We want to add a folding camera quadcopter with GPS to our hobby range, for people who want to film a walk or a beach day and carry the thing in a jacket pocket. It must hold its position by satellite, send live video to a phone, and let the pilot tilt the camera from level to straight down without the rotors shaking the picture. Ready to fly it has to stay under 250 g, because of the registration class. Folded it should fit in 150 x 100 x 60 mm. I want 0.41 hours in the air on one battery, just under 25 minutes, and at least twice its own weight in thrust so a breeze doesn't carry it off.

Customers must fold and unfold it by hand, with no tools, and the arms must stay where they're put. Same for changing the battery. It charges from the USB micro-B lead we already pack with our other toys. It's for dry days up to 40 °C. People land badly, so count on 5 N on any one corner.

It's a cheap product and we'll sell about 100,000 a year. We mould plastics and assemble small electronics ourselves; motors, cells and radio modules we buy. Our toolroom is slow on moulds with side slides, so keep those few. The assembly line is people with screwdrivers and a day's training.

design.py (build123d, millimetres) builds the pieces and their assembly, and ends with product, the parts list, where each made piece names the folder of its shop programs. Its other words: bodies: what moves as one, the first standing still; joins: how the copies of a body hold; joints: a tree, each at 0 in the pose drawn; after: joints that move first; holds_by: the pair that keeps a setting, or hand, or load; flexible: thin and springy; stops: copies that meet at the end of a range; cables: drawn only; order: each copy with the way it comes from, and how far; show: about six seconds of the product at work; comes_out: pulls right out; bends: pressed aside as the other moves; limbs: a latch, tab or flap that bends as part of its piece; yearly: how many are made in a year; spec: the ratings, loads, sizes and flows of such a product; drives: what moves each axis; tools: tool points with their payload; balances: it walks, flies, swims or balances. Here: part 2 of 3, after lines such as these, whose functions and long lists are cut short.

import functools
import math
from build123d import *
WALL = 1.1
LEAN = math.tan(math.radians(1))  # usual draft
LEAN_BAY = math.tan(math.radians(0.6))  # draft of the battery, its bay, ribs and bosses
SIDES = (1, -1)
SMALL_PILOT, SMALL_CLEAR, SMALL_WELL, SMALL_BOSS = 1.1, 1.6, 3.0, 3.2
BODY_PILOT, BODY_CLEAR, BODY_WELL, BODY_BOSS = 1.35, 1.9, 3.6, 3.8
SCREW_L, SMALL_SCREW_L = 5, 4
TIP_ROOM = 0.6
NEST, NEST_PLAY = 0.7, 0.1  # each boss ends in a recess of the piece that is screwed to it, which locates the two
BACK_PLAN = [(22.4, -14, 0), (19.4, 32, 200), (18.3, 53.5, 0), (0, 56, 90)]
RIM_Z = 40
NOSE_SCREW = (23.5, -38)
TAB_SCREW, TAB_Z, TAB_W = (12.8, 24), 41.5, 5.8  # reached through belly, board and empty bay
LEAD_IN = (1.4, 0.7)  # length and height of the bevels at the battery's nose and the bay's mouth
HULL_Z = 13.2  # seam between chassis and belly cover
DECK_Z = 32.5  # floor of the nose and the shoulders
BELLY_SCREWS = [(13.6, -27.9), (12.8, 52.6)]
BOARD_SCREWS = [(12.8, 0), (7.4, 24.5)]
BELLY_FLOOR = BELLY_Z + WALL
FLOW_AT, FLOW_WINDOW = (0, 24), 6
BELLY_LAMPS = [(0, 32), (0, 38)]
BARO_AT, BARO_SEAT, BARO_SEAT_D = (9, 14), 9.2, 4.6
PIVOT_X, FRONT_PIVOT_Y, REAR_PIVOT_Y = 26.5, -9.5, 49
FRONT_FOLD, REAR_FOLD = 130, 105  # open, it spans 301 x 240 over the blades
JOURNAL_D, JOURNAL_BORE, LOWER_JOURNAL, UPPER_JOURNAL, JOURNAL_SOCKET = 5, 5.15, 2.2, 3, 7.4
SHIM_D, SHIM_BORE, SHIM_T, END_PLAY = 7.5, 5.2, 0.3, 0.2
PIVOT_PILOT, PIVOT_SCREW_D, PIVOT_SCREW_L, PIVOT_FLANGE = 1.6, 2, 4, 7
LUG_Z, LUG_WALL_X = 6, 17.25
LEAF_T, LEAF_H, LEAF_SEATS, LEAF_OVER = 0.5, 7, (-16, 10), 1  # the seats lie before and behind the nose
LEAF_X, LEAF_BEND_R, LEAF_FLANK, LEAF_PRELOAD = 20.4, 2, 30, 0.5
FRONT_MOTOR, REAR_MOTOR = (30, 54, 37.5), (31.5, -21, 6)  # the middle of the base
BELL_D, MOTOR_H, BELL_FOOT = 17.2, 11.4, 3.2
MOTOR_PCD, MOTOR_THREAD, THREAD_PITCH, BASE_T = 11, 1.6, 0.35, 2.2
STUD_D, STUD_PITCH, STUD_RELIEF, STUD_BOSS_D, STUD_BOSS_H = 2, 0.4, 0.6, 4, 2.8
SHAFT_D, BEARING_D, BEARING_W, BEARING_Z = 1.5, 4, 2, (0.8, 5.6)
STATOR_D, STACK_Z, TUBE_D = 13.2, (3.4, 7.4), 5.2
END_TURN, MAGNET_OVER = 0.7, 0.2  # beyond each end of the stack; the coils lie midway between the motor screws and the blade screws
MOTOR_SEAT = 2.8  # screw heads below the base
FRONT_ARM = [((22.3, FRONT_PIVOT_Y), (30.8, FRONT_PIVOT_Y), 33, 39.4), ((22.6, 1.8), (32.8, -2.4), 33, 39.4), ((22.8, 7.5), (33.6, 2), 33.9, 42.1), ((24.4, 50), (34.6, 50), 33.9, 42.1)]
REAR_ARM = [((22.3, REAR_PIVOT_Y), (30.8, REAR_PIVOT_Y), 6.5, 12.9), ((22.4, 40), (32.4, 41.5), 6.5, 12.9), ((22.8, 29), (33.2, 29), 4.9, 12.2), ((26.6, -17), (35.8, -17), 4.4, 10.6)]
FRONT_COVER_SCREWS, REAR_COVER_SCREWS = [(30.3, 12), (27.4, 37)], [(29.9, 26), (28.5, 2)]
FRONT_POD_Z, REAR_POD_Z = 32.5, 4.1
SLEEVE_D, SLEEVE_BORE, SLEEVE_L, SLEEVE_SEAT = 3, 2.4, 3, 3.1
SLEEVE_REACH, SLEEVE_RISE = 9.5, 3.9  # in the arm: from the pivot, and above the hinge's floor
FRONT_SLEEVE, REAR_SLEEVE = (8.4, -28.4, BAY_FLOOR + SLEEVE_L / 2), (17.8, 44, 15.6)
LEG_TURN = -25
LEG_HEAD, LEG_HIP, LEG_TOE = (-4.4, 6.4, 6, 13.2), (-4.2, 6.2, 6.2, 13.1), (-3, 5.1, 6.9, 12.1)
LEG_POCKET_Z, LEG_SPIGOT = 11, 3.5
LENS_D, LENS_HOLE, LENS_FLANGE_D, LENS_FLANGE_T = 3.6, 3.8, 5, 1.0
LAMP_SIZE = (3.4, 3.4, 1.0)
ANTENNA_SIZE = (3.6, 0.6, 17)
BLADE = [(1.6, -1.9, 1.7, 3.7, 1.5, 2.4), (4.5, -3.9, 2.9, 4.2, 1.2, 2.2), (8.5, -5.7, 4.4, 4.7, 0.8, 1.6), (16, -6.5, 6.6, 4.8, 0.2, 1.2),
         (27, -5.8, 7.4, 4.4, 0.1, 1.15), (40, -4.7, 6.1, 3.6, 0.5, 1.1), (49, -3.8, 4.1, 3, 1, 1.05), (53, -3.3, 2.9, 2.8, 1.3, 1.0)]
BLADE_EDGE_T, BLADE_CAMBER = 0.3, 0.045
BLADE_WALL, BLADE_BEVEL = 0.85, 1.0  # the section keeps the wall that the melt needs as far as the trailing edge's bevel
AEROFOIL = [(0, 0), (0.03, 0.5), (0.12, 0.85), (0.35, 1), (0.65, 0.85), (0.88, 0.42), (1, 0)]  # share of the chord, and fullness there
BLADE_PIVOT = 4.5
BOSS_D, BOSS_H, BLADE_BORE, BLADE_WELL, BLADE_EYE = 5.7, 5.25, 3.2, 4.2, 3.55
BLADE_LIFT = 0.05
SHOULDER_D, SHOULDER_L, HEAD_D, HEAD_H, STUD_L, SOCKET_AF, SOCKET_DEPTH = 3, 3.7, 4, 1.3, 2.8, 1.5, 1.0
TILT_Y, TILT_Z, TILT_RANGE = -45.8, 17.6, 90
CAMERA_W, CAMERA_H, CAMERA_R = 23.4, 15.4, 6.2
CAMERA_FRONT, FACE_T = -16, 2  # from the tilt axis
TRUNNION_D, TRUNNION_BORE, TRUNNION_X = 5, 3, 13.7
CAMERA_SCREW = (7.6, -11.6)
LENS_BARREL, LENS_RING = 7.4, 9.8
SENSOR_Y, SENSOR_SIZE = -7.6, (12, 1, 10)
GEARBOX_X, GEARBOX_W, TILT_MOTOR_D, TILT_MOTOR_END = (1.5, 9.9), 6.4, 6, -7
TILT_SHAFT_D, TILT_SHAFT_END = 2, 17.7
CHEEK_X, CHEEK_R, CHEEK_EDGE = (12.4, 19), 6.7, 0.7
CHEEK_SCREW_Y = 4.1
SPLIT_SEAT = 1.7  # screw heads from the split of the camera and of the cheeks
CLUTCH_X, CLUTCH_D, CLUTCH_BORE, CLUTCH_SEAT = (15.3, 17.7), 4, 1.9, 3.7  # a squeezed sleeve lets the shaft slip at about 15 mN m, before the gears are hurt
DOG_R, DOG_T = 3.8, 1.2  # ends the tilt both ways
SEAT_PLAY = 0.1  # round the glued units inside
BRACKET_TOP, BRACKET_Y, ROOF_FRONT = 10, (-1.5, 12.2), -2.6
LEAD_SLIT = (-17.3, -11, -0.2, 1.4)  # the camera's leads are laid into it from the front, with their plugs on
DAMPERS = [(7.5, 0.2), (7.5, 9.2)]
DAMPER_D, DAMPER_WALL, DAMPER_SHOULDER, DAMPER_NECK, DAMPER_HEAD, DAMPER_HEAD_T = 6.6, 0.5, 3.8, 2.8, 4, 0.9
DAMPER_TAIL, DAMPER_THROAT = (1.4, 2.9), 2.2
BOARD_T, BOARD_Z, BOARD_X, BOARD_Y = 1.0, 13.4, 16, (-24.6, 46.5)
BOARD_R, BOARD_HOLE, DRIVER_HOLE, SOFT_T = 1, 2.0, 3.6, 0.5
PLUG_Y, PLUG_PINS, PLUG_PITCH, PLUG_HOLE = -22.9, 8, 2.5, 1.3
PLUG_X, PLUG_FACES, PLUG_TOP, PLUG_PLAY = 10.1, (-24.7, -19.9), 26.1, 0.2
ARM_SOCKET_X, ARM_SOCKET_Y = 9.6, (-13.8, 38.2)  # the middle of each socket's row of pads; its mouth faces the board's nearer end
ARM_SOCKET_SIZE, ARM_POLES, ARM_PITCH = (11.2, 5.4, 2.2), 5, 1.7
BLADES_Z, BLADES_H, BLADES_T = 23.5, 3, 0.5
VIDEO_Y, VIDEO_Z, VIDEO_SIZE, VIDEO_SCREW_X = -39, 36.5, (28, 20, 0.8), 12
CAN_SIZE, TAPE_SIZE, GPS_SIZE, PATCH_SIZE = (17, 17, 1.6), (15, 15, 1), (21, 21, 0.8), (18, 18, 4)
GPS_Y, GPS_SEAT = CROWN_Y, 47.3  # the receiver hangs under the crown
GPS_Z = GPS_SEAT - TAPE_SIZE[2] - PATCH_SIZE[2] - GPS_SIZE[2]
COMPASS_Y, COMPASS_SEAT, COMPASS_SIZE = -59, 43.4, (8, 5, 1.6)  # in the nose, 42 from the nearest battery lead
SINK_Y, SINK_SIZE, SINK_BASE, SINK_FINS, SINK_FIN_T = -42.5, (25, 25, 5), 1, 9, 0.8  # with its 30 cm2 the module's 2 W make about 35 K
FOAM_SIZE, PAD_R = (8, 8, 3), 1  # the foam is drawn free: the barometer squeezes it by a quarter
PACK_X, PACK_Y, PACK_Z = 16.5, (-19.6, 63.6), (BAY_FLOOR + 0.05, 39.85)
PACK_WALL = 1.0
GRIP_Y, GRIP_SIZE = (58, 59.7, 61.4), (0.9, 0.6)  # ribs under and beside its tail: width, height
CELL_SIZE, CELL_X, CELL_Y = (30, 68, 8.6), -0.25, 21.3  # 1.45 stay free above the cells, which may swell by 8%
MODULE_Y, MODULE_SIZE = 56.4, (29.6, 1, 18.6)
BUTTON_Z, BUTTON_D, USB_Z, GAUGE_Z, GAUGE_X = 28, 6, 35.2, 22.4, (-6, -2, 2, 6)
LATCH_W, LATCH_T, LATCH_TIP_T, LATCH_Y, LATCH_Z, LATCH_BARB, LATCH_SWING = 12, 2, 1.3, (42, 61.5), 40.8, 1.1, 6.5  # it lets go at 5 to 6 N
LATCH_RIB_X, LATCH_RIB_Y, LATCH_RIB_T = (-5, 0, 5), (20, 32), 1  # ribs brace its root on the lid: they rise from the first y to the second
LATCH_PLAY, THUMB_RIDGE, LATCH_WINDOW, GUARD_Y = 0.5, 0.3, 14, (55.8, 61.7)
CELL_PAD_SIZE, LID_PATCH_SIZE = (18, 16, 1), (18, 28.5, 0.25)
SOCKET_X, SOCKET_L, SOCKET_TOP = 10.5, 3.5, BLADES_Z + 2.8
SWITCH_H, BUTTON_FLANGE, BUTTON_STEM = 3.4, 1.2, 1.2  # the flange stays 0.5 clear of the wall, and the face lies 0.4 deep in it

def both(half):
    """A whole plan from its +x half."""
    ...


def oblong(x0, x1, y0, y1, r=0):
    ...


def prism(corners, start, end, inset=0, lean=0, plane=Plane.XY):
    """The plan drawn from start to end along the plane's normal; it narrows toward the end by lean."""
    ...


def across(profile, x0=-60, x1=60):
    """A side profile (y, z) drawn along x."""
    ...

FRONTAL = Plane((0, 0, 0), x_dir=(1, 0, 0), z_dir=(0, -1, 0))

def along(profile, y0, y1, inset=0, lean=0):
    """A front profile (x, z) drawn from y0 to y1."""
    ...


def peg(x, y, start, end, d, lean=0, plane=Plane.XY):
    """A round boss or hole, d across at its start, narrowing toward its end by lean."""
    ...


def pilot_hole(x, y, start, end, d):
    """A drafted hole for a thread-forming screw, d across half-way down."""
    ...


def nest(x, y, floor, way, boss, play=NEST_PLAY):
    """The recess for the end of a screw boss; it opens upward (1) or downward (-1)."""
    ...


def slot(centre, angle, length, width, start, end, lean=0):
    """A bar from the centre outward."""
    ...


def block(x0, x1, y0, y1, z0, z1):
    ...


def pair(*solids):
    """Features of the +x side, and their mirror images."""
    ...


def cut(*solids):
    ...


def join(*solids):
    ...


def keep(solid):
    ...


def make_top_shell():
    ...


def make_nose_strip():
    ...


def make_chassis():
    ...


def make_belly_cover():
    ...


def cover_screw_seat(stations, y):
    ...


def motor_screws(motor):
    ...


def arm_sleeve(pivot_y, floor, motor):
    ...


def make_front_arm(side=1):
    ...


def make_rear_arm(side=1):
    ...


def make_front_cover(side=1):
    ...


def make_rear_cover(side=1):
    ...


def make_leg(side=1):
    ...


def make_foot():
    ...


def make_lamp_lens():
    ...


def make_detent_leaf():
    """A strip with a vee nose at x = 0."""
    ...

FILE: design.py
# Rotors

def blade_line(station, share):
    """A point of the cambered middle line, from the leading edge (0) to the trailing edge (1)."""
    s, lead, trail, lead_z, trail_z, _ = station
    return Vector(lead + (trail - lead) * share, -s, lead_z + (trail_z - lead_z) * share + 4 * BLADE_CAMBER * (trail - lead) * share * (1 - share))


def blade_section(station):
    """An aerofoil with a round nose, bevelled to a thin trailing edge."""
    body, steps = 1 - BLADE_BEVEL / (station[2] - station[1]), [math.sqrt(share) for share, _ in AEROFOIL]
    skins, tips = [], []
    for way in SIDES:
        skin = [blade_line(station, share * body) + Vector(0, 0, way * (station[5] * full + BLADE_WALL * (1 - full) * (share > 0.5)) / 2) for share, full in AEROFOIL]
        tips.append(blade_line(station, 1) + Vector(0, 0, way * BLADE_EDGE_T / 2))
        tangents = [Vector(0, 0, 1.5 * way * station[5]), (skin[-1] - skin[-2]) / (steps[-1] - steps[-2])]
        skins += [Edge.make_spline(skin, tangents=tangents, parameters=steps, scale=False), Edge.make_line(skin[-1], tips[-1])]
    return Wire([*skins, Edge.make_line(*tips)])


@functools.cache
def make_blade(side=1):
    """It points to -y from its pivot; side 1 turns clockwise, seen from above."""
    with BuildPart() as blade:
        add(peg(0, 0, 0, BOSS_H, BOSS_D))
        fillet(blade.edges().group_by(Axis.Z)[-1], 0.3)
        add(Solid.make_loft([blade_section(station) for station in BLADE]))
        cut(peg(0, 0, -1, BOSS_H, BLADE_BORE), peg(0, 0, BLADE_EYE, BOSS_H + 1, BLADE_WELL))
        if side < 0:
            mirror(about=Plane.YZ, mode=Mode.REPLACE)
    return blade.part


@functools.cache
def make_blade_screw():
    """The shoulder bottoms on the bell at z = 0; thread M2, class 10.9, socket for a 1.5 key."""
    with BuildPart() as screw:
        join(peg(0, 0, -STUD_L, 0, STUD_D), peg(0, 0, 0, SHOULDER_L, SHOULDER_D), peg(0, 0, SHOULDER_L, SHOULDER_L + HEAD_H, HEAD_D))
        chamfer(screw.edges().group_by(Axis.Z)[-1], 0.2)
        with BuildSketch(Plane.XY.offset(SHOULDER_L + HEAD_H)):
            RegularPolygon(SOCKET_AF / 2, 6, major_radius=False)
        extrude(amount=-SOCKET_DEPTH, mode=Mode.SUBTRACT)
    return screw.part


def make_motor_base():
    with BuildPart() as base:
        with BuildSketch():
            Circle(3.6)
            with PolarLocations(MOTOR_PCD / 4, 3):
                SlotCenterToCenter(MOTOR_PCD / 2, 3.4)
            with PolarLocations(MOTOR_PCD / 2, 3):
                Circle(MOTOR_THREAD / 2, mode=Mode.SUBTRACT)
        extrude(amount=BASE_T)
        add(peg(0, 0, 0, BEARING_Z[1] + BEARING_W, TUBE_D))
        cut(peg(0, 0, -1, 10, 3.2), peg(0, 0, -1, BEARING_Z[0] + BEARING_W, BEARING_D), peg(0, 0, BEARING_Z[1], 10, BEARING_D))
    return base.part


def make_motor_stator():
    """Nine teeth on a ring."""
    with BuildPart() as stator:
        with BuildSketch(Plane.XY.offset(STACK_Z[0])):
            Circle(STATOR_D / 2)
            Circle(STATOR_D / 2 - 0.6, mode=Mode.SUBTRACT)
            with PolarLocations(STATOR_D / 2, 9, 20):
                Rectangle(2, 0.9, mode=Mode.SUBTRACT)
            with PolarLocations(4.6, 9):
                Rectangle(3.4, 1)
            Circle(3.3)
            Circle(TUBE_D / 2, mode=Mode.SUBTRACT)
        extrude(amount=STACK_Z[1] - STACK_Z[0])
    return stator.part


def make_motor_winding():
    """A coil round each tooth, linked above the stack."""
    with BuildPart() as winding:
        with BuildSketch(Plane.YZ.offset(3.35)) as turn:
            with Locations((0, sum(STACK_Z) / 2)):
                RectangleRounded(2.3, STACK_Z[1] - STACK_Z[0] + 2 * END_TURN, END_TURN)
                Rectangle(1, STACK_Z[1] - STACK_Z[0], mode=Mode.SUBTRACT)
        coil = extrude(amount=2.5, mode=Mode.PRIVATE)
        with PolarLocations(0, 9):
            add(coil)
        add(peg(0, 0, STACK_Z[1] + 0.1, STACK_Z[1] + 0.6, 7.6).cut(peg(0, 0, 0, 12, 6.2)))
    return winding.part


def make_motor_bell():
    with BuildPart() as bell:
        add(peg(0, 0, BELL_FOOT, MOTOR_H, BELL_D))
        chamfer(bell.edges().group_by(Axis.Z)[-1], 0.4)
        cut(peg(0, 0, 0, MOTOR_H - 1.1, BELL_D - 1.4))
        with BuildSketch(Plane.XY.offset(MOTOR_H)) as windows:
            Circle(BELL_D / 2 - 1.4)
            Circle(2.9, mode=Mode.SUBTRACT)
            Rectangle(BELL_D, STUD_BOSS_D + 0.2, mode=Mode.SUBTRACT)
            Rectangle(2.2, BELL_D, mode=Mode.SUBTRACT)
            fillet(windows.vertices(), 0.35)
        extrude(amount=-2, mode=Mode.SUBTRACT)
        join(peg(0, 0, BEARING_Z[1] + BEARING_W + 0.05, MOTOR_H, 2.6), peg(0, 0, 0.1, MOTOR_H, SHAFT_D - 0.04), *pair(peg(BLADE_PIVOT, 0, MOTOR_H - STUD_BOSS_H, MOTOR_H, STUD_BOSS_D)))
        cut(*pair(peg(BLADE_PIVOT, 0, 0, 20, STUD_D), peg(BLADE_PIVOT, 0, MOTOR_H - STUD_RELIEF, 20, STUD_D + 0.1)), peg(0, 0, 0.4, 0.75, 2).cut(peg(0, 0, 0, 1, 1.1)))
    return bell.part


def make_motor_magnets():
    """Twelve poles, bonded into the bell."""
    with BuildPart() as magnets:
        with BuildSketch(Plane.XY.offset(STACK_Z[0] - MAGNET_OVER)):
            Circle(BELL_D / 2 - 0.7)
            Circle(STATOR_D / 2 + 0.25, mode=Mode.SUBTRACT)
            with PolarLocations(STATOR_D / 2 + 0.4, 12):
                Rectangle(1.2, 0.7, mode=Mode.SUBTRACT)
        extrude(amount=STACK_Z[1] - STACK_Z[0] + 2 * MAGNET_OVER)
    return magnets.part


def ring(outer, bore, height):
    with BuildPart() as washer:
        Cylinder(outer / 2, height, align=(Align.CENTER, Align.CENTER, Align.MIN))
        Hole(bore / 2)
    return washer.part


def make_motor_clip():
    with BuildPart() as clip:
        add(ring(3, 1.1, 0.3))
        cut(block(0, 2, -0.4, 0.4, -1, 1))
    return clip.part


# Camera: these pieces have their origin on the tilt axis

def camera_face_plan():
    return oblong(-CAMERA_W / 2, CAMERA_W / 2, -CAMERA_H / 2, CAMERA_H / 2, CAMERA_R)


def camera_front(inset):
    """All that lies behind the housing's front, which leans back from the split."""
    y = CAMERA_FRONT + inset
    return across([(y + 10 * LEAN_BAY, -10), (y, 0), (y + 10 * LEAN_BAY, 10), (20, 10), (20, -10)])


def camera_form(inset):
    """An oblong tube whose back is turned about the tilt axis."""
    with BuildPart() as form:
        add(peg(0, 0, inset - CAMERA_W / 2, CAMERA_W / 2 - inset, CAMERA_H - 2 * inset, plane=Plane.YZ))
        fillet(form.edges().filter_by(GeomType.CIRCLE), CAMERA_R - inset)
        cut(block(-20, 20, -20, 0, -20, 20))
        add(along(camera_face_plan(), CAMERA_FRONT - 1, 0, inset) & camera_front(inset))
    return form.part


def camera_half(way):
    """The upper (1) or lower (-1) half."""
    half_space = block(-30, 30, -30, 30, 0, way * 30)
    with BuildPart() as half:
        join(camera_form(0), peg(0, 0, -TRUNNION_X, TRUNNION_X, TRUNNION_D, plane=Plane.YZ), peg(0, 0, 0.2 - CHEEK_X[0], CHEEK_X[0] - 0.2, 7, plane=Plane.YZ))
        keep(half_space)
        if way > 0:
            add(block(-CAMERA_W / 2 + 1, -TRUNNION_X + 0.5, TRUNNION_D / 2 - 0.5, DOG_R - 0.2, 0, DOG_T))
        cut(camera_form(WALL), peg(0, 0, -20, 20, TRUNNION_BORE, plane=Plane.YZ))
        ribs = [prism(oblong(x - 0.55, x + 0.55, -4.6, 4.6), way * 0.3, way * 9, 0, -LEAN_BAY) for x in (GEARBOX_X[0] + 1.2, GEARBOX_X[1] - 2.4)]
        ribs += [prism(oblong(-4.5, 4.5, SENSOR_Y - 1.1, SENSOR_Y + SENSOR_SIZE[1] + 1.1), way * 4.6, way * 9)]
        ribs += [prism(oblong(GEARBOX_X[0] - 1, GEARBOX_X[0] + 1, -4.4, -GEARBOX_W / 2 + 0.8), way * 2.6, way * 9, 0, -LEAN_BAY)]
        ribs += pair(peg(*CAMERA_SCREW, -NEST, 9, SMALL_BOSS, -LEAN_BAY) if way > 0 else peg(*CAMERA_SCREW, 0, -9, SMALL_WELL + 1.7, -LEAN_BAY))
        join(*(rib & camera_form(WALL / 2) for rib in ribs))
        cut(block(GEARBOX_X[0] - SEAT_PLAY, 9, *(v * (GEARBOX_W / 2 + SEAT_PLAY) for v in (-1, 1, -1, 1))))  # cradle for the gearbox
        cut(block(-7, 7, SENSOR_Y - SEAT_PLAY, SENSOR_Y + SENSOR_SIZE[1] + SEAT_PLAY, -SENSOR_SIZE[2] / 2 - SEAT_PLAY, SENSOR_SIZE[2] / 2 + SEAT_PLAY))  # slot for the sensor board
        cut(peg(0, 0, -CAMERA_FRONT - 2, -CAMERA_FRONT + 1, LENS_BARREL + 0.3, plane=FRONTAL))
        if way > 0:
            cut(*pair(pilot_hole(*CAMERA_SCREW, -1, SMALL_SCREW_L - SPLIT_SEAT + TIP_ROOM, SMALL_PILOT)))
        else:
            cut(*pair(peg(*CAMERA_SCREW, -SPLIT_SEAT, -10, SMALL_WELL, -LEAN_BAY), peg(*CAMERA_SCREW, 1, -2, SMALL_CLEAR), nest(*CAMERA_SCREW, -NEST, 1, SMALL_BOSS)))
    return half.part


@functools.cache
def make_camera_upper():
    return camera_half(1)


@functools.cache
def make_camera_lower():
    return camera_half(-1)


@functools.cache
def make_faceplate():
    front = CAMERA_FRONT - FACE_T
    with BuildPart() as plate:
        add(along(camera_face_plan(), CAMERA_FRONT + 1, front).cut(camera_front(0)))
        chamfer(plate.edges().group_by(Axis.Y)[0], 1)
        cut(along(camera_face_plan(), front - 1, front + 0.35, 1.5))  # the face lies inside a raised rim
        add(peg(0, 0, -front - 0.5, -front, LENS_RING, plane=FRONTAL))
        cut(peg(0, 0, -front - 0.35, -front + 1, LENS_RING - 1.2, plane=FRONTAL), peg(0, 0, 0, 30, LENS_BARREL + 0.3, plane=FRONTAL))
    return plate.part


def make_camera_module():
    w, t, h = SENSOR_SIZE
    with BuildPart() as module:
        join(block(-w / 2, w / 2, SENSOR_Y, SENSOR_Y + t, -h / 2, h / 2), block(-4.3, 4.3, SENSOR_Y - 4.5, SENSOR_Y, -4.3, 4.3))
        add(peg(0, 0, -SENSOR_Y, FACE_T - CAMERA_FRONT - 0.2, LENS_BARREL, plane=FRONTAL))
        cut(peg(0, 0, FACE_T - CAMERA_FRONT - 1.2, 30, LENS_BARREL - 1.2, plane=FRONTAL))
    return module.part


def make_camera_glass():
    with BuildPart() as glass:
        add(peg(0, 0, FACE_T - CAMERA_FRONT - 1.2, FACE_T - CAMERA_FRONT, LENS_BARREL - 1.2, plane=FRONTAL))
        with Locations((0, CAMERA_FRONT - FACE_T + 8.1, 0)):
            Sphere(8, mode=Mode.INTERSECT)
    return glass.part


def make_tilt_motor():
    with BuildPart() as motor:
        join(block(*GEARBOX_X, *(v * GEARBOX_W / 2 for v in (-1, 1, -1, 1))) & camera_form(WALL + 0.1), peg(0, 0, TILT_MOTOR_END, GEARBOX_X[0], TILT_MOTOR_D, plane=Plane.YZ))
        cut(peg(0, 0, GEARBOX_X[1] - 3, 20, TILT_SHAFT_D + 0.06, plane=Plane.YZ))
    return motor.part


def make_tilt_shaft():
    with BuildPart() as shaft:
        add(peg(0, 0, GEARBOX_X[1] - 2.95, TILT_SHAFT_END, TILT_SHAFT_D, plane=Plane.YZ))
        chamfer(shaft.edges().group_by(Axis.X)[-1], 0.2)
    return shaft.part


def cheek(inset):
    """A drum about the tilt axis, whose faces lean in from the split."""
    with BuildPart() as form:
        add(peg(0, 0, CHEEK_X[0] - 1, CHEEK_X[1] + 1, 2 * (CHEEK_R - inset), plane=Plane.YZ))
        keep(along(cheek_lean(inset), -20, 20, inset))
        if not inset:
            fillet(form.edges().filter_by(GeomType.LINE, reverse=True).filter_by(lambda e: e.center().X > CHEEK_X[1] - 1), CHEEK_EDGE)
    return form.part


def cheek_lean(hollow):
    """The room between the cheeks opens downward, and their hollows toward the split."""
    inner, outer = CHEEK_X
    upper = [(inner + 12 * LEAN_BAY, 12), (inner, 0)] if hollow else [(inner - 12 * LEAN, 12)]
    return [(inner + 12 * LEAN, -12), (outer - 12 * LEAN, -12), (outer, 0), (outer - 12 * LEAN, 12), *upper]


def bracket_form(inset):
    """The two cheeks' upper halves with the arms that rise behind them, under one roof."""
    y0, y1 = BRACKET_Y
    side = [(y0, -2, 0), (y1, -2, 0), (y1 - 0.25, BRACKET_TOP, 1.5), (y0 + 0.25, BRACKET_TOP, 1.5)]
    arms = prism(side, -30, 30, inset, plane=Plane.YZ)
    with BuildPart() as form:
        join(*pair(cheek(inset), arms & along(cheek_lean(inset), -20, 20, inset)))
        if not inset:
            add(arms & block(-CHEEK_X[0] - 0.6, CHEEK_X[0] + 0.6, -20, 20, BRACKET_TOP - WALL, 20))
            add(prism(oblong(LEAD_SLIT[1], -LEAD_SLIT[1], ROOF_FRONT, y1 - 0.2, 1), BRACKET_TOP - WALL, BRACKET_TOP))  # seats the dampers
    return form.part


def cheek_screws():
    return [(sum(CHEEK_X) / 2, way * CHEEK_SCREW_Y) for way in SIDES]


def clutch_saddle(way):
    """Half of the seat that squeezes the clutch's sleeve, above (1) or below (-1) the split."""
    return prism(oblong(CLUTCH_X[0], CHEEK_X[1], -2.8, 2.8), 0, way * 12, 0, -LEAN_BAY)


def clutch_seat():
    return peg(0, 0, CLUTCH_X[0] - 0.6, CLUTCH_X[1] + 0.3, CLUTCH_SEAT, plane=Plane.YZ)


@functools.cache
def make_bracket():
    with BuildPart() as bracket:
        add(bracket_form(0))
        cut(bracket_form(WALL), block(-30, 30, -30, 30, -20, 0))
        add(clutch_saddle(1) & bracket_form(WALL / 2))
        for spot in cheek_screws():
            join(*pair(peg(*spot, 0, 12, SMALL_WELL + 1.6, -LEAN_BAY) & bracket_form(WALL / 2)))
            cut(*pair(peg(*spot, SPLIT_SEAT, 13, SMALL_WELL - 0.1, -LEAN_BAY), peg(*spot, -1, 2, SMALL_CLEAR), nest(*spot, NEST, -1, SMALL_BOSS)))
        cut(clutch_seat(), peg(0, 0, -TRUNNION_X - 0.3, TRUNNION_X + 0.3, TRUNNION_D + 0.2, plane=Plane.YZ))
        cut(peg(0, 0, -CHEEK_X[0] + 1, -TRUNNION_X + 0.15, 2 * DOG_R + 0.4, plane=Plane.YZ) & block(-20, 0, -DOG_T, 5, -1, 5))  # the dog's quarter turn
        x0, x1, y0, y1 = LEAD_SLIT
        cut(prism([(x0, y0), (0.2 - CHEEK_X[0], y0), (0.2 - CHEEK_X[0], ROOF_FRONT - 1), (x1 + 0.2, ROOF_FRONT - 1), (x1 + 0.2, y1), (x0, y1)], 13, 0, 0.1, -LEAN_BAY))
        for spot, heading in zip(DAMPERS, (-90, 90)):  # each damper's neck snaps in from the roof's edge
            cut(*pair(peg(*spot, 8, 13, DAMPER_NECK), slot(spot, heading, 4, DAMPER_THROAT, 8, 13)))
    return bracket.part


@functools.cache
def make_cheek_cap():
    with BuildPart() as cap:
        add(cheek(0))
        cut(cheek(WALL), block(0, 30, -30, 30, 0, 20))
        for spot in cheek_screws():
            add(peg(*spot, NEST, -9, SMALL_BOSS, -LEAN_BAY) & cheek(WALL / 2))
            cut(pilot_hole(*spot, 1, SPLIT_SEAT - SMALL_SCREW_L - TIP_ROOM, SMALL_PILOT))
        add(clutch_saddle(-1) & cheek(WALL / 2))
        cut(clutch_seat(), peg(0, 0, 0, TRUNNION_X + 0.3, TRUNNION_D + 0.2, plane=Plane.YZ))
    return cap.part


def damper_gap():
    return DECK_Z - WALL - TILT_Z - BRACKET_TOP


@functools.cache
def make_damper():
    """A thin bulb with a neck and a head at each end, open below."""
    a, bulb, shoulder, neck, head, tail = damper_gap() / 2, DAMPER_D / 2, DAMPER_SHOULDER / 2, DAMPER_NECK / 2, DAMPER_HEAD / 2, DAMPER_TAIL[0] / 2
    b, c, inner = a + WALL, a + WALL + DAMPER_HEAD_T, a - DAMPER_WALL
    with BuildPart() as damper:
        with BuildSketch(Plane.XZ):
            with BuildLine():
                Polyline((shoulder, a), (neck, a), (neck, b), (head, b), (tail, c + 0.6), (tail, c + DAMPER_TAIL[1]), (0, c + DAMPER_TAIL[1]), (0, inner), (shoulder - 0.1, inner))
                ThreePointArc((shoulder - 0.1, inner), (bulb - DAMPER_WALL, 0), (shoulder - 0.1, -inner))
                Polyline((shoulder - 0.1, -inner), (neck - DAMPER_WALL, -inner), (neck - DAMPER_WALL, -c), (head - 0.3, -c), (head, -b), (neck, -b), (neck, -a), (shoulder, -a))
                ThreePointArc((shoulder, -a), (bulb, 0), (shoulder, a))
            make_face()
        revolve(axis=Axis.Z)
    return damper.part


# Boards and modules

def plug_pins():
    return [(k - (PLUG_PINS - 1) / 2) * PLUG_PITCH for k in range(PLUG_PINS)]


@functools.cache
def make_main_board():
    with BuildPart() as board:
        with BuildSketch():
            with Locations((0, sum(BOARD_Y) / 2)):
                RectangleRounded(2 * BOARD_X, BOARD_Y[1] - BOARD_Y[0], BOARD_R)
            with Locations(*((side * x, y) for x, y in BOARD_SCREWS for side in SIDES)):
                Circle(BOARD_HOLE / 2, mode=Mode.SUBTRACT)
            with Locations(*((side * TAB_SCREW[0], TAB_SCREW[1]) for side in SIDES)):
                Circle(DRIVER_HOLE / 2, mode=Mode.SUBTRACT)
            with Locations(*((x, PLUG_Y) for x in plug_pins())):
                Circle(PLUG_HOLE / 2, mode=Mode.SUBTRACT)
        extrude(amount=BOARD_T)
    return board.part


def make_battery_plug():
    """Eight blades at 2.5 pitch; it stands on the back of the main board."""
    with BuildPart() as plug:
        add(block(-PLUG_X, PLUG_X, *PLUG_FACES, BOARD_Z, PLUG_TOP))
        for x in plug_pins():
            join(peg(x, PLUG_Y, BOARD_Z + 1, BOARD_Z - BOARD_T - 1, PLUG_HOLE - 0.2), block(x - BLADES_T / 2, x + BLADES_T / 2, PLUG_Y, PACK_Y[0] + 3.8, BLADES_Z - BLADES_H / 2, BLADES_Z + BLADES_H / 2))
    return plug.part


def make_arm_socket():
    """A tray with a locking lip on each side and a key at one corner. It hangs from z = 0, with its pads on y = 0 and its mouth toward -y."""
    w, length, h = ARM_SOCKET_SIZE
    with BuildPart() as socket:
        add(block(-w / 2, w / 2, 0.6 - length, 0.6, 0, -h))
        cut(along(arm_plug_section(0.05), -length, -0.4))
        add(block(w / 2 - 2, w / 2, -1.4, 0, 0, -h))
    return socket.part


def arm_plug_section(play=0):
    half, h = ARM_SOCKET_SIZE[0] / 2 - 0.65 + play, ARM_SOCKET_SIZE[2]
    return both([(half - 0.3, -0.4, 0), (half, -0.9, 0), (half, 0.4 - h - play, 0), (half - 0.35, 0.4 - h - play, 0), (half - 0.35, -h - play, 0)])


def make_arm_plug():
    """It is pressed into its socket from below; the wires leave along the board."""
    w, length, h = ARM_SOCKET_SIZE
    with BuildPart() as plug:
        add(along(arm_plug_section(), -length - 0.4, -0.45))
        cut(block(w / 2 - 2.05, w / 2, -1.45, 0, 0, -h - 1))
    return plug.part


def make_battery_socket():
    front = PACK_Y[0] + PACK_WALL + 0.35
    with BuildPart() as socket:
        add(block(-SOCKET_X, SOCKET_X, front, front + SOCKET_L, PACK_Z[0] + PACK_WALL, SOCKET_TOP))
        for x in plug_pins():
            cut(block(x - BLADES_T / 2 - 0.02, x + BLADES_T / 2 + 0.02, front - 1, front + 2.9, BLADES_Z - BLADES_H / 2 - 0.3, BLADES_Z + BLADES_H / 2 + 0.3))
    return socket.part


def tile(size, r=0):
    """A plate that stands on z = 0."""
    return prism(oblong(-size[0] / 2, size[0] / 2, -size[1] / 2, size[1] / 2, r), 0, size[2])


def make_tile(size, r=0):
    with BuildPart() as plate:
        add(tile(size, r))
    return plate.part


def make_video_module():
    with BuildPart() as module:
        add(tile(VIDEO_SIZE, 1))
        cut(*pair(peg(VIDEO_SCREW_X, 0, -1, 2, SMALL_CLEAR)))
        join(block(-3, 3, 7, 10, -2, 0), block(-3, 3, -3, 1, -2, 0))  # sockets for the main board's lead and the camera's
    return module.part


def make_heat_sink():
    w, length, h = SINK_SIZE
    with BuildPart() as sink:
        add(tile((w, length, SINK_BASE)))
        with BuildSketch():
            with GridLocations((w - SINK_FIN_T) / (SINK_FINS - 1), 0, SINK_FINS, 1):
                Rectangle(SINK_FIN_T, length)
        extrude(amount=h)
    return sink.part


def make_gps_patch():
    with BuildPart() as patch:
        add(tile(PATCH_SIZE, 2))
        add(peg(1, 1, PATCH_SIZE[2], PATCH_SIZE[2] + 0.3, 2))
    return patch.part


def make_flow_camera():
    with BuildPart() as camera:
        join(block(-4, 4, -4, 4, 0, -3.6), peg(0, 0, -3, -5.8, 5.6))
    return camera.part


def make_tape():
    return make_tile(TAPE_SIZE, PAD_R)


def make_baro_foam():
    return make_tile(FOAM_SIZE, PAD_R)


# Battery

def make_cell_pad():
    return make_tile(CELL_PAD_SIZE, PAD_R)


def make_lid_patch():
    """Film that shuts the window under the latch."""
    return make_tile(LID_PATCH_SIZE, PAD_R)


def pack_form(inset, top):
    plan = oblong(-PACK_X, PACK_X, *PACK_Y, 1.6)
    return prism(plan, top, PACK_Z[0] + inset, inset + LEAN_BAY * (PACK_Z[1] - PACK_WALL - top), LEAN_BAY)


def pack_openings(end, reach=2.5):
    """The holes through the nose (0) or the tail (1) of the case, as far inward as reach."""
    y0, y1 = (PACK_Y[0] - 1, PACK_Y[0] + reach) if end == 0 else (PACK_Y[1] - reach, PACK_Y[1] + 1)
    if end == 0:
        return [along(oblong(-9.9, 9.9, BLADES_Z - 2, BLADES_Z + 2, 0.5), y0, y1)]
    holes = [peg(0, BUTTON_Z, -y0, -y1, BUTTON_D + 0.4, plane=FRONTAL), along(oblong(-4.1, 4.1, USB_Z - 1.6, USB_Z + 1.6, 0.8), y0, y1)]  # USB micro-B
    return holes + [peg(x, GAUGE_Z, -y0, -y1, 1.4, plane=FRONTAL) for x in GAUGE_X]


def nose_bevel(z, way):
    """The lead-in along the pack's lower (1) or upper (-1) front edge."""
    length, height = LEAD_IN
    slope = (height - 0.1) / length * way
    return across([(PACK_Y[0] - 1, z + slope * (length + 1)), (PACK_Y[0] + length + 1, z - slope), (PACK_Y[0] - 1, z - slope)])


@functools.cache
def make_battery_case():
    rim, floor = PACK_Z[1] - PACK_WALL, PACK_Z[0] + PACK_WALL
    with BuildPart() as case:
        add(pack_form(0, rim))
        cut(pack_form(PACK_WALL, rim + 1), *pack_openings(0), *pack_openings(1))
        for y0, y1 in ((MODULE_Y - 1.05, MODULE_Y - 0.15), (MODULE_Y + MODULE_SIZE[1] + 0.15, MODULE_Y + MODULE_SIZE[1] + 1.05)):  # slots for the pack module
            join(*pair(prism(oblong(13.4, PACK_X - 0.6, y0, y1), floor - 0.5, floor + 11, -0.1, LEAN_BAY)))
        back = CELL_Y - CELL_SIZE[1] / 2 - CELL_PAD_SIZE[2]
        add(prism(oblong(0.6 - PACK_X, PACK_X - 0.6, back - PACK_WALL, back), floor - 0.5, floor + 10, 0, LEAN_BAY))  # takes the plug's push off the socket, and shields the cells
        join(*pair(prism(oblong(SOCKET_X + 0.1, SOCKET_X + 1.1, PACK_Y[0] + 0.6, back - 0.5), floor - 0.5, SOCKET_TOP, 0, LEAN_BAY)))
        cut(nose_bevel(PACK_Z[0], 1))
        width, height = GRIP_SIZE
        for y in GRIP_Y:
            add(prism(oblong(-PACK_X - height + 0.2, PACK_X + height - 0.2, y - width / 2, y + width / 2), rim, PACK_Z[0] - height, -0.2, LEAN_BAY).cut(pack_form(PACK_WALL / 2, rim + 1), block(-12, 12, 0, 70, floor, 50)))
    return case.part


def latch_catch():
    """Where the barb ends, just short of the inner face of the shell's tail."""
    (x, y, _), (_, tip, bow) = BACK_PLAN[-2:]
    slope = math.atan((tip - y) / x)
    return tip - bow * (1 / math.cos(slope) - 1) - WALL - LATCH_PLAY

@functools.cache
def make_battery_lid():
    rim = PACK_Z[1] - PACK_WALL
    (root, tip), top, catch = LATCH_Y, LATCH_Z + LATCH_T, latch_catch()
    tongue = [(root - LATCH_T - 0.1, rim + 0.5), (root, rim + 0.5), (root, LATCH_Z), (catch - 3, LATCH_Z), (tip, top - LATCH_TIP_T), (tip, top + THUMB_RIDGE), (tip - 1.2, top + THUMB_RIDGE), (tip - 1.6, top),
              (catch, top), (catch, top + LATCH_BARB), (catch - 0.5, top + LATCH_BARB), (catch - 4, top), (root - LATCH_T, top)]
    with BuildPart() as lid:
        add(prism(oblong(-PACK_X, PACK_X, *PACK_Y, 1.6), rim, PACK_Z[1], 0, 0.1))
        lip = oblong(-PACK_X, PACK_X, *PACK_Y, 1.6)
        add(prism(lip, rim + 0.2, rim - 1.2, PACK_WALL + 0.08).cut(prism(lip, rim + 1, rim - 2, 2 * PACK_WALL + 0.2), block(-20, 20, CELL_Y - CELL_SIZE[1] / 2 - 0.2, MODULE_Y + 2, 0, 50),
                                                                    block(-LID_PATCH_SIZE[0] / 2 - 0.3, LID_PATCH_SIZE[0] / 2 + 0.3, MODULE_Y, 70, 0, 50)))  # locates it for welding; the ridge that melts is left off
        cut(block(-LATCH_WINDOW / 2, LATCH_WINDOW / 2, root, PACK_Y[1] + 1, rim - 2, 50), nose_bevel(PACK_Z[1], -1))  # window under the latch, and the lead-in
        add(across(tongue, -LATCH_W / 2, LATCH_W / 2))
        toe, knee = LATCH_RIB_Y
        brace = across([(toe, rim), (toe, PACK_Z[1]), (knee, top), (root, top), (root, rim)])
        join(*(prism(oblong(x - LATCH_RIB_T / 2, x + LATCH_RIB_T / 2, toe - 1, root - LATCH_T / 2), rim + 0.5, top + 1, 0, LEAN_BAY) & brace for x in LATCH_RIB_X))
        join(*pair(prism(oblong(LATCH_WINDOW / 2, LATCH_WINDOW / 2 + 1.2, *GUARD_Y, 0.4), rim + 0.5, top, 0, LEAN_BAY)))  # guard the latch against a chance touch
    return lid.part


def make_pack_module():
    """Protection, balancing, charging from USB and the power switch; four charge lamps."""
    w, t, h = MODULE_SIZE
    floor, face = PACK_Z[0] + PACK_WALL, MODULE_Y + t
    with BuildPart() as module:
        add(block(-w / 2, w / 2, MODULE_Y, face, floor, floor + h))
        add(along(oblong(-3.75, 3.75, USB_Z - 1.25, USB_Z + 1.25, 0.6), face, face + 5))
        cut(along(oblong(-3.45, 3.45, USB_Z - 0.92, USB_Z + 0.92, 0.4), face + 1.2, face + 6))  # USB micro-B, 6.9 x 1.85
        add(block(-3, 3, face, face + 2.6, BUTTON_Z - 3, BUTTON_Z + 3))
        cut(peg(0, BUTTON_Z, -face - 1.5, -face - 4, 3.1, plane=FRONTAL))
        join(*(block(x - 0.6, x + 0.6, face, face + 0.8, GAUGE_Z - 0.8, GAUGE_Z + 0.8) for x in GAUGE_X))
    return module.part


def make_switch_plunger():
    face = MODULE_Y + MODULE_SIZE[1]
    with BuildPart() as plunger:
        add(peg(0, BUTTON_Z, -face - 1.75, -face - SWITCH_H, 3, plane=FRONTAL))
    return plunger.part


@functools.cache
def make_power_button():
    """Its flange lies on z = 0 and stays behind the case's wall."""
    with BuildPart() as button:
        join(peg(0, 0, 0, -BUTTON_FLANGE, BUTTON_D + 1.4), peg(0, 0, 0, BUTTON_STEM, BUTTON_D))
        fillet(button.edges().group_by(Axis.Z)[-1], 0.4)
    return button.part


# Screws

def make_screw(d, length, head, height, pointed=True):
    """A pan head with a cross recess."""
    with BuildPart() as screw:
        add(peg(0, 0, 0, height, head))
        fillet(screw.edges().group_by(Axis.Z)[-1], 0.45 * height)
        cut(block(-0.25 * head, 0.25 * head, -0.2, 0.2, 0.4 * height, 3), block(-0.2, 0.2, -0.25 * head, 0.25 * head, 0.4 * height, 3))
        point = 0.8 * d if pointed else 0.2
        join(peg(0, 0, 0, point - length, d), peg(0, 0, point - length, -length, d, 0.5 if pointed else 1))
    return screw.part


def make_pivot_screw():
    with BuildPart() as screw:
        join(make_screw(PIVOT_SCREW_D, PIVOT_SCREW_L, 3.6, 1.4), peg(0, 0, 0, 0.5, PIVOT_FLANGE))
    return screw.part


# Places

FLIP = Rot(180, 0, 0)
CAMERA = Pos(0, TILT_Y, TILT_Z)
# Diagonal rotors turn the same way, or the craft could not steer; so the rear blades are pitched against the front ones of their side, not like them
# Rotors: name, side, motor, hand (1: clockwise from above), where the folded blades point, and how far the outer and the inner blade stand off that line
ROTORS = [("front left", 1, FRONT_MOTOR, 1, 0, (0, 3)), ("front right", -1, FRONT_MOTOR, -1, 0, (7, 6)), ("rear left", 1, REAR_MOTOR, -1, 180, (-1, -4)), ("rear right", -1, REAR_MOTOR, 1, 180, (1, 4))]
# Arms: name, side, pivot, floor, stations, cover screws, angle when open
ARMS = [("front left", 1, FRONT_PIVOT_Y, DECK_Z, FRONT_ARM, FRONT_COVER_SCREWS, -FRONT_FOLD), ("front right", -1, FRONT_PIVOT_Y, DECK_Z, FRONT_ARM, FRONT_COVER_SCREWS, FRONT_FOLD),
        ("rear left", 1, REAR_PIVOT_Y, LUG_Z, REAR_ARM, REAR_COVER_SCREWS, REAR_FOLD), ("rear right", -1, REAR_PIVOT_Y, LUG_Z, REAR_ARM, REAR_COVER_SCREWS, -REAR_FOLD)]
MOTORS = [Pos(side * m[0], m[1], m[2]) * Rot(0, 0, 90 - 90 * side) for _, side, m, *_ in ROTORS]
# Blades: rotor, hand, pivot, angle
BLADES = [(k, hand, (side * (m[0] + out * BLADE_PIVOT), m[1], m[2] + MOTOR_H), point + off) for k, (_, side, m, hand, point, offs) in enumerate(ROTORS) for out, off in zip(SIDES, offs)]


def mirrored(spots, z):
    return [Pos(side * x, y, z) for x, y in spots for side in SIDES]


def antenna_seat(side):
    """Flat on the outer wall of the leg's pocket."""
    slope = (LEG_HIP[3] - LEG_TOE[3]) / FRONT_POD_Z
    return Pos(side * (LEG_TOE[0] + LEG_TOE[1]) / 2, LEG_TOE[3] + slope * LEG_POCKET_Z - WALL - ANTENNA_SIZE[1] / 2, 0.02) * Rot(-math.degrees(math.atan(slope)), 0, 0)


def sleeve_places():
    """One in each arm, then one for each arm in the chassis."""
    in_arms = [(arm_sleeve(y, floor, rotor[2]), side, Rot(90, 0, 0)) for (_, side, y, floor, *_), rotor in zip(ARMS, ROTORS)]
    in_chassis = [(spot, side, turn) for spot, turn in ((FRONT_SLEEVE, Rot()), (REAR_SLEEVE, Rot(0, 90, 0))) for side in SIDES]
    return [Pos(side * x, y, z) * turn for (x, y, z), side, turn in in_arms + in_chassis]


if __name__ == "__main__":
    small_screw, body_screw = make_screw(1.4, SMALL_SCREW_L, 2.7, 1.16), make_screw(1.7, SCREW_L, 3.2, 1.4)
    motor_screw, pivot_screw = make_screw(MOTOR_THREAD, SCREW_L, 3.2, 1.3, pointed=False), make_pivot_screw()
    base, stator, winding, bell, magnets, clip = make_motor_base(), make_motor_stator(), make_motor_winding(), make_motor_bell(), make_motor_magnets(), make_motor_clip()
    bearing, shim, soft_washer = ring(BEARING_D, SHAFT_D, BEARING_W), ring(SHIM_D, SHIM_BORE, SHIM_T), ring(4, BODY_CLEAR, SOFT_T)  # the board's screws are driven until these are a fifth thinner
    lamp, antenna, cell = make_tile(LAMP_SIZE), make_tile(ANTENNA_SIZE), make_tile(CELL_SIZE, 1.5)
    sleeve, clutch = ring(SLEEVE_D, SLEEVE_BORE, SLEEVE_L), ring(CLUTCH_D, CLUTCH_BORE, CLUTCH_X[1] - CLUTCH_X[0])
    arm_socket, arm_plug = make_arm_socket(), make_arm_plug()
    socket_seats = [Pos(side * ARM_SOCKET_X, y, BOARD_Z - BOARD_T) * Rot(0, 0, turn) for y, turn in zip(ARM_SOCKET_Y, (0, 180)) for side in SIDES]
    lens_seats = [Pos(side * m[0], m[1], FRONT_POD_Z if m is FRONT_MOTOR else WALL + 0.1) for _, side, m, *_ in ROTORS]
    can_z = VIDEO_Z + VIDEO_SIZE[2]
    assembly = Compound(children=[
        Pos() * make_chassis(),  # Chassis-1
        Pos() * make_top_shell(),  # Top shell-1
        Pos() * make_nose_strip(),  # Nose strip-1
        Pos() * make_belly_cover(),  # Belly cover-1
        Pos(PIVOT_X, FRONT_PIVOT_Y) * make_front_arm(1),  # Front arm left-1
        Pos(-PIVOT_X, FRONT_PIVOT_Y) * make_front_arm(-1),  # Front arm right-1
        Pos(PIVOT_X, REAR_PIVOT_Y) * make_rear_arm(1),  # Rear arm left-1
        Pos(-PIVOT_X, REAR_PIVOT_Y) * make_rear_arm(-1),  # Rear arm right-1
        Pos(PIVOT_X, FRONT_PIVOT_Y) * make_front_cover(1),  # Front cover left-1
        Pos(-PIVOT_X, FRONT_PIVOT_Y) * make_front_cover(-1),  # Front cover right-1
        Pos(PIVOT_X, REAR_PIVOT_Y) * make_rear_cover(1),  # Rear cover left-1
        Pos(-PIVOT_X, REAR_PIVOT_Y) * make_rear_cover(-1),  # Rear cover right-1
        Pos(PIVOT_X, FRONT_PIVOT_Y) * make_leg(1),  # Leg left-1
        Pos(-PIVOT_X, FRONT_PIVOT_Y) * make_leg(-1),  # Leg right-1
        *[place * Pos(0, 0, -REAR_MOTOR[2]) * make_foot() for place in MOTORS[2:]],  # Foot
        *[place * make_lamp_lens() for place in lens_seats + [Pos(*spot, BELLY_FLOOR) for spot in BELLY_LAMPS]],  # Lamp lens
        *[place * Pos(0, 0, LENS_FLANGE_T) * lamp for place in lens_seats],  # Arm lamp
        *[Pos(side * FRONT_MOTOR[0], FRONT_MOTOR[1], LEG_POCKET_Z) * Rot(0, 0, side * LEG_TURN) * antenna_seat(side) * antenna for side in SIDES],  # Antenna
        *[Pos(side * LEAF_X, y, floor + LEAF_H / 2) * Rot(0, 0, 90) * Rot(90 * side, 0, 0) * make_detent_leaf() for _, side, y, floor, *_ in ARMS],  # Detent leaf
        *[Pos(side * PIVOT_X, y, floor) * shim for _, side, y, floor, *_ in ARMS],  # Hinge shim
        *[Pos(side * PIVOT_X, y, floor - LOWER_JOURNAL - END_PLAY) * FLIP * pivot_screw for _, side, y, floor, *_ in ARMS],  # Pivot screw
        *[Pos(side * x, y, cover_screw_seat(stations, y)) * FLIP * small_screw for _, side, _, _, stations, screws, _ in ARMS for x, y in screws],  # Small screw
        *[place * Pos(0, 0, -SLEEVE_L / 2) * sleeve for place in sleeve_places()],  # Wire sleeve
        *[place * base for place in MOTORS],  # Motor base
        *[place * stator for place in MOTORS],  # Motor stator
        *[place * winding for place in MOTORS],  # Motor winding
        *[place * Pos(0, 0, z) * bearing for place in MOTORS for z in BEARING_Z],  # Motor bearing
        *[place * bell for place in MOTORS],  # Motor bell
        *[place * magnets for place in MOTORS],  # Motor magnets
        *[place * Pos(0, 0, 0.42) * clip for place in MOTORS],  # Motor clip
        *[place * Pos(*spot, -MOTOR_SEAT) * FLIP * motor_screw for place in MOTORS for spot in motor_screws((0, 0))],  # Motor screw
        *[Pos(*at) * Pos(0, 0, BLADE_LIFT) * Rot(0, 0, angle) * make_blade(1) for _, hand, at, angle in BLADES if hand > 0],  # Blade CW
        *[Pos(*at) * Pos(0, 0, BLADE_LIFT) * Rot(0, 0, angle) * make_blade(-1) for _, hand, at, angle in BLADES if hand < 0],  # Blade CCW
        *[Pos(*at) * make_blade_screw() for _, _, at, _ in BLADES],  # Blade screw
        CAMERA * make_camera_upper(),  # Camera upper-1
        CAMERA * make_camera_lower(),  # Camera lower-1
        CAMERA * make_faceplate(),  # Faceplate-1
        CAMERA * make_camera_module(),  # Camera module-1
        CAMERA * make_camera_glass(),  # Camera lens-1
        CAMERA * make_tilt_motor(),  # Tilt motor-1
        CAMERA * make_tilt_shaft(),  # Tilt shaft-1
        CAMERA * Pos(CLUTCH_X[0]) * Rot(0, 90, 0) * clutch,  # Clutch sleeve-1
        CAMERA * make_bracket(),  # Camera bracket-1
        *[CAMERA * Rot(0, 0, angle) * make_cheek_cap() for angle in (0, 180)],  # Cheek cap
        *[CAMERA * place * make_damper() for place in mirrored(DAMPERS, BRACKET_TOP + damper_gap() / 2)],  # Damper
        *[CAMERA * place * FLIP * small_screw for place in mirrored([CAMERA_SCREW], -SPLIT_SEAT)],  # Small screw
        *[CAMERA * place * small_screw for place in mirrored(cheek_screws(), SPLIT_SEAT)],  # Small screw
        *[place * small_screw for place in mirrored([(VIDEO_SCREW_X, VIDEO_Y)], can_z)],  # Small screw
        Pos(0, VIDEO_Y, VIDEO_Z) * make_video_module(),  # Video module-1
        Pos(0, VIDEO_Y, can_z) * make_tile(CAN_SIZE, 0.5),  # Video shield-1
        Pos(0, SINK_Y, can_z + CAN_SIZE[2]) * make_heat_sink(),  # Heat sink-1
        Pos(0, GPS_Y, GPS_SEAT - TAPE_SIZE[2]) * make_tape(),  # Foam tape-1
        Pos(0, GPS_Y, GPS_Z) * make_tile(GPS_SIZE, 1),  # GPS module-1
        Pos(0, GPS_Y, GPS_Z + GPS_SIZE[2]) * make_gps_patch(),  # GPS patch-1
        Pos(0, COMPASS_Y, COMPASS_SEAT - COMPASS_SIZE[2]) * make_tile(COMPASS_SIZE, 0.5),  # Compass-1
        Pos(0, 0, BOARD_Z) * Rot(0, 180, 0) * make_main_board(),  # Main board-1
        Pos() * make_battery_plug(),  # Battery plug-1
        *[place * arm_socket for place in socket_seats],  # Arm socket
        *[place * arm_plug for place in socket_seats],  # Arm plug
        Pos(*FLOW_AT, BOARD_Z - BOARD_T) * make_flow_camera(),  # Flow camera-1
        Pos(*BARO_AT, BARO_SEAT) * make_baro_foam(),  # Barometer foam-1
        *[place * soft_washer for place in mirrored(BOARD_SCREWS, BOARD_Z)],  # Soft washer
        *[place * FLIP * body_screw for place in mirrored([NOSE_SCREW], RIM_Z - WALL) + mirrored([TAB_SCREW], TAB_Z)],  # Body screw
        *[place * FLIP * body_screw for place in mirrored(BOARD_SCREWS, BOARD_Z - BOARD_T) + mirrored(BELLY_SCREWS, HULL_Z - WALL)],  # Body screw
        Pos() * make_battery_case(),  # Battery case-1
        Pos() * make_battery_lid(),  # Battery lid-1
        *[Pos(CELL_X, CELL_Y, PACK_Z[0] + PACK_WALL + k * CELL_SIZE[2]) * cell for k in range(2)],  # Cell
        *[Pos(0, CELL_Y - way * CELL_SIZE[1] / 2, PACK_Z[0] + PACK_WALL + CELL_PAD_SIZE[1] / 2) * Rot(90 * way, 0, 0) * make_cell_pad() for way in SIDES],  # Cell pad
        Pos(0, PACK_Y[1] - PACK_WALL - 0.1 - LID_PATCH_SIZE[1] / 2, PACK_Z[1] - PACK_WALL - LID_PATCH_SIZE[2]) * make_lid_patch(),  # Lid patch-1
        Pos() * make_battery_socket(),  # Battery socket-1
        Pos() * make_pack_module(),  # Pack module-1
        Pos() * make_switch_plunger(),  # Switch plunger-1
        Pos(0, MODULE_Y + MODULE_SIZE[1] + SWITCH_H + BUTTON_FLANGE, BUTTON_Z) * Rot(-90, 0, 0) * make_power_button(),  # Power button-1
    ])


def copies(piece, *numbers):
    return [f"{piece}-{n}" for n in numbers]


def run(first, count):
    return range(first, first + count)


def blade_name(n):
    hand = BLADES[n][1]
    return f"Blade {'CW' if hand > 0 else 'CCW'}-{sum(b[1] == hand for b in BLADES[:n + 1])}"


def blade_body(n):
    return f"{ROTORS[BLADES[n][0]][0]} blade {n % 2 + 1}"


def blade_spread(n):
    """How far a blade swings from its folded place until it stands radial."""
    k, _, at, angle = BLADES[n]
    _, side, motor, *_ = ROTORS[k]
    return (math.copysign(90, at[0] - side * motor[0]) - angle + 180) % 360 - 180


def arm_piece(kind, k):
    end, hand = ARMS[k][0].split()
    return f"{end.capitalize()} {kind} {hand}-1"


def stand(k):
    return ["Leg left-1", "Leg right-1", "Foot-1", "Foot-2"][k]


def motor_fixed(k):
    return [f"Motor base-{k + 1}", f"Motor stator-{k + 1}", f"Motor winding-{k + 1}", *copies("Motor bearing", *run(2 * k + 1, 2))]


def motor_turning(k):
    return [f"Motor bell-{k + 1}", f"Motor magnets-{k + 1}", f"Motor clip-{k + 1}"]


def put(names, way=None, travel=30):
    return {"put": [names] if isinstance(names, str) else names, **({"from": way, "travel": travel} if way else {})}


UP, DOWN, FORE, AFT, LEFT = [0, 0, 1], [0, 0, -1], [0, -1, 0], [0, 1, 0], [1, 0, 0]


def blade_steps(k):
    """The inner blade lies under the outer one, and goes on first."""
    return [step for n in (2 * k + 1, 2 * k) for step in (put(blade_name(n), UP), put(f"Blade screw-{n + 1}", UP))]


def arm_group(k):
    name = ARMS[k][0]
    lamp = [put(stand(k)), put(f"Lamp lens-{k + 1}", UP, 15), put(f"Arm lamp-{k + 1}", UP, 15)] + ([put(f"Antenna-{k + 1}", UP)] if k < 2 else [])
    return {"group": f"{name} arm", "steps": lamp + [put(arm_piece("arm", k), UP), put(motor_fixed(k) + motor_turning(k), UP), put(copies("Motor screw", *run(3 * k + 1, 3)), DOWN, 45),
                                                     put(f"Wire sleeve-{k + 1}", UP), put(arm_piece("cover", k), UP), put(copies("Small screw", *run(2 * k + 1, 2)), DOWN)] + (blade_steps(k) if k > 1 else [])}


def hinge_steps(*arms):
    numbers = [k + 1 for k in arms]
    return [put(copies("Detent leaf", *numbers), UP), put(copies("Hinge shim", *numbers), UP), *(put(f"@{ARMS[k][0]} arm", UP, 60) for k in arms), put(copies("Pivot screw", *numbers), DOWN)]


OPEN = {f"{name} fold": angle for name, *_, angle in ARMS}
SPREAD = {blade_body(n): blade_spread(n) for n in range(len(BLADES))}
MOTOR_NAME = "brushless outrunner motor 1304, 2900 KV, 7.4 V, 2.5 A steady, 5 A peak"
TILT_NAME = "coreless planetary gear motor 6 mm, 3.3 V, 300:1, 30 mA running"
CAMERA_NAME = "camera module 2K, 120 deg lens, M7"
VIDEO_NAME = "video encoder and radio module, 5 GHz WiFi and 2.4 GHz control, 5 V 2 W"
GPS_NAME = "GPS and GLONASS receiver module with 18 mm patch, 3.3 V"
PACK_NAME = "2S pack module: protection 30 A, thermistor, balancer, USB charger, power switch and four lamps"
GREY, BLACK = "#5c5e63 plastic", "#202022 plastic"


def cable(d, finish, way, radius=5):
    """way: (body, corner) along the cable. Each corner is rounded by the radius, or by what its two straights leave."""
    spots = [Vector(p) for _, p in way]
    heads = [(b - a).normalized() for a, b in zip(spots, spots[1:])]
    turns = [0, *(math.tan(math.radians(a.get_angle(b)) / 2) for a, b in zip(heads, heads[1:])), 0]
    room = [(b - a).length / max(s + t, 0.01) for a, b, s, t in zip(spots, spots[1:], turns, turns[1:])]
    through = [(way[0][0], spots[0], heads[0])]
    for k in range(1, len(spots) - 1):
        run = turns[k] * min(radius, room[k - 1], room[k])
        for head, step in ((heads[k - 1], -run), (heads[k], run)):
            if (spots[k] + head * step - through[-1][1]).length > 1.2 and (spots[k] + head * step - spots[-1]).length > 0.5:
                through.append((way[k][0], spots[k] + head * step, head))
    through.append((way[-1][0], spots[-1], heads[-1]))
    return {"d": d, "finish": finish, "through": [[body, [round(v, 2) for v in spot], [round(v, 3) for v in head]] for body, spot, head in through]}


def on(body, spots):
    return [(body, Vector(spot)) for spot in spots]


def strand(trunk, across, up):
    """One wire of a bundle: the trunk's corners, shifted by an offset that is carried round each bend."""
    spots = [spot for _, spot in trunk]
    heads = [(b - a).normalized() for a, b in zip(spots, spots[1:])]
    shift = Vector(across, 0, up)
    shift -= heads[0] * shift.dot(heads[0])
    corners = [spots[0] + shift]
    for spot, come, go in zip(spots[1:], heads, heads[1:] + heads[-1:]):
        mitre = come + go
        corners.append(spot + shift - come * (shift.dot(mitre) / come.dot(mitre)))
        shift -= mitre * (2 * shift.dot(mitre) / mitre.dot(mitre))
    return [(body, corner) for (body, _), corner in zip(trunk, corners)]


# The bundle's way on the +x side: along the arm, through its sleeve, up the hinge's axis, where it only twists, through the body's sleeve and on toward its plug.
# The rear one makes a loop in the tail, so that it is plugged in while the belly cover hangs open
PLUG_Z = BOARD_Z - BOARD_T - ARM_SOCKET_SIZE[2] / 2 - 0.2
FRONT_TRUNK = ([(30.7, 44, 39.2), (31.3, 36, 39.2), (PIVOT_X - 0.3, 14, 38.6), (PIVOT_X, 3.5, DECK_Z + SLEEVE_RISE), (PIVOT_X, FRONT_PIVOT_Y + 6.5, DECK_Z + SLEEVE_RISE), (PIVOT_X, FRONT_PIVOT_Y, 37.2)],
               [(PIVOT_X, FRONT_PIVOT_Y, 45.1), (17.5, -18.5, 45.1), (FRONT_SLEEVE[0], -27.3, 44), (FRONT_SLEEVE[0], -27.3, 33), (*FRONT_SLEEVE[:2], 26), (*FRONT_SLEEVE[:2], 9.8), (FRONT_SLEEVE[0], -24.4, 9.8)])
REAR_TRUNK = ([(32, -11, 7.7), (32, 3, 8.1), (PIVOT_X - 0.3, 24, 8.9), (PIVOT_X, 35.5, LUG_Z + SLEEVE_RISE), (PIVOT_X, REAR_PIVOT_Y - 6.5, LUG_Z + SLEEVE_RISE), (PIVOT_X, REAR_PIVOT_Y, 10.7)],
              [(PIVOT_X, REAR_PIVOT_Y, 19.2), (24.2, 44.2, 19.2), (20.8, *REAR_SLEEVE[1:]), (1.7, *REAR_SLEEVE[1:]), (1.7, 53.8, 13), (8.2, 53.8, PLUG_Z), (8.2, 49.4, PLUG_Z), (8.2, 48, PLUG_Z)])
# Each wire: its size, its colour, its place in the bundle, and its pole in the plug
PHASE_STRANDS = [(0.8, "black rubber", (-0.41, 0.24), -2), (0.8, "white rubber", (0, -0.47), 0), (0.8, "yellow rubber", (0.41, 0.24), 2)]
LAMP_STRANDS, COAX_STRAND = [(0.5, "blue rubber", (-0.72, -0.42), -1), (0.5, "red rubber", (0, 0.83), 1)], (0.76, -0.44)
FRONT_LAMP_WAY, REAR_LAMP_WAY = [(30.8, 53, 34.5), (31.2, 50.2, 35.6), (31.2, 47, 38.2)], [(31.9, -20.6, 3.2), (32.3, -18.6, 4.45), (32.7, -16.6, 4.5), (32.7, -14, 6.7)]
COAX_WAY, COAX_END = [(35.6, 63.4, 24), (35, 62.1, 31), (34.2, 60.7, 35.2), (31.4, 55.4, 35.3), (32, 50.2, 35.4), (32, 47.2, 38)], [(13.4, -26, 42.6), (13.2, -31, VIDEO_Z + VIDEO_SIZE[2])]


def arm_cables(k):
    name, side = ARMS[k][:2]
    link, front, way = f"{name} arm", k < 2, SIDES[k // 2]
    (in_arm, in_body), lamp_way = (FRONT_TRUNK, FRONT_LAMP_WAY) if front else (REAR_TRUNK, REAR_LAMP_WAY)
    trunk, plug_end = on(link, in_arm) + on("body", in_body), ARM_SOCKET_Y[k // 2] - way * (ARM_SOCKET_SIZE[1] + 0.4)
    leaves_motor = Vector(ROTORS[k][2]) + Vector(0.6, -5 * way, 2.16)

    def to_plug(offset, pole):
        x = ARM_SOCKET_X + side * way * pole * ARM_PITCH
        return strand(trunk, *offset)[:-1] + on("body", [(x, plug_end - way * 2.8, PLUG_Z - 0.5 * front), (x, plug_end, PLUG_Z)])

    ways = [(d, finish, on(link, [leaves_motor + Vector(offset[0], 0, offset[1])]) + to_plug(offset, pole)) for d, finish, offset, pole in PHASE_STRANDS]
    ways += [(d, finish, on(link, [(x + 0.27 * pole, y, z) for x, y, z in lamp_way]) + to_plug(offset, pole)) for d, finish, offset, pole in LAMP_STRANDS]
    if front:
        ways.append((0.6, "grey rubber", on(link, COAX_WAY) + strand(trunk, *COAX_STRAND)[:len(in_arm) + 2] + on("body", COAX_END)))
    return [cable(d, finish, [(body, (side * p.X, p.Y, p.Z)) for body, p in corners], 2.8) for d, finish, corners in ways]
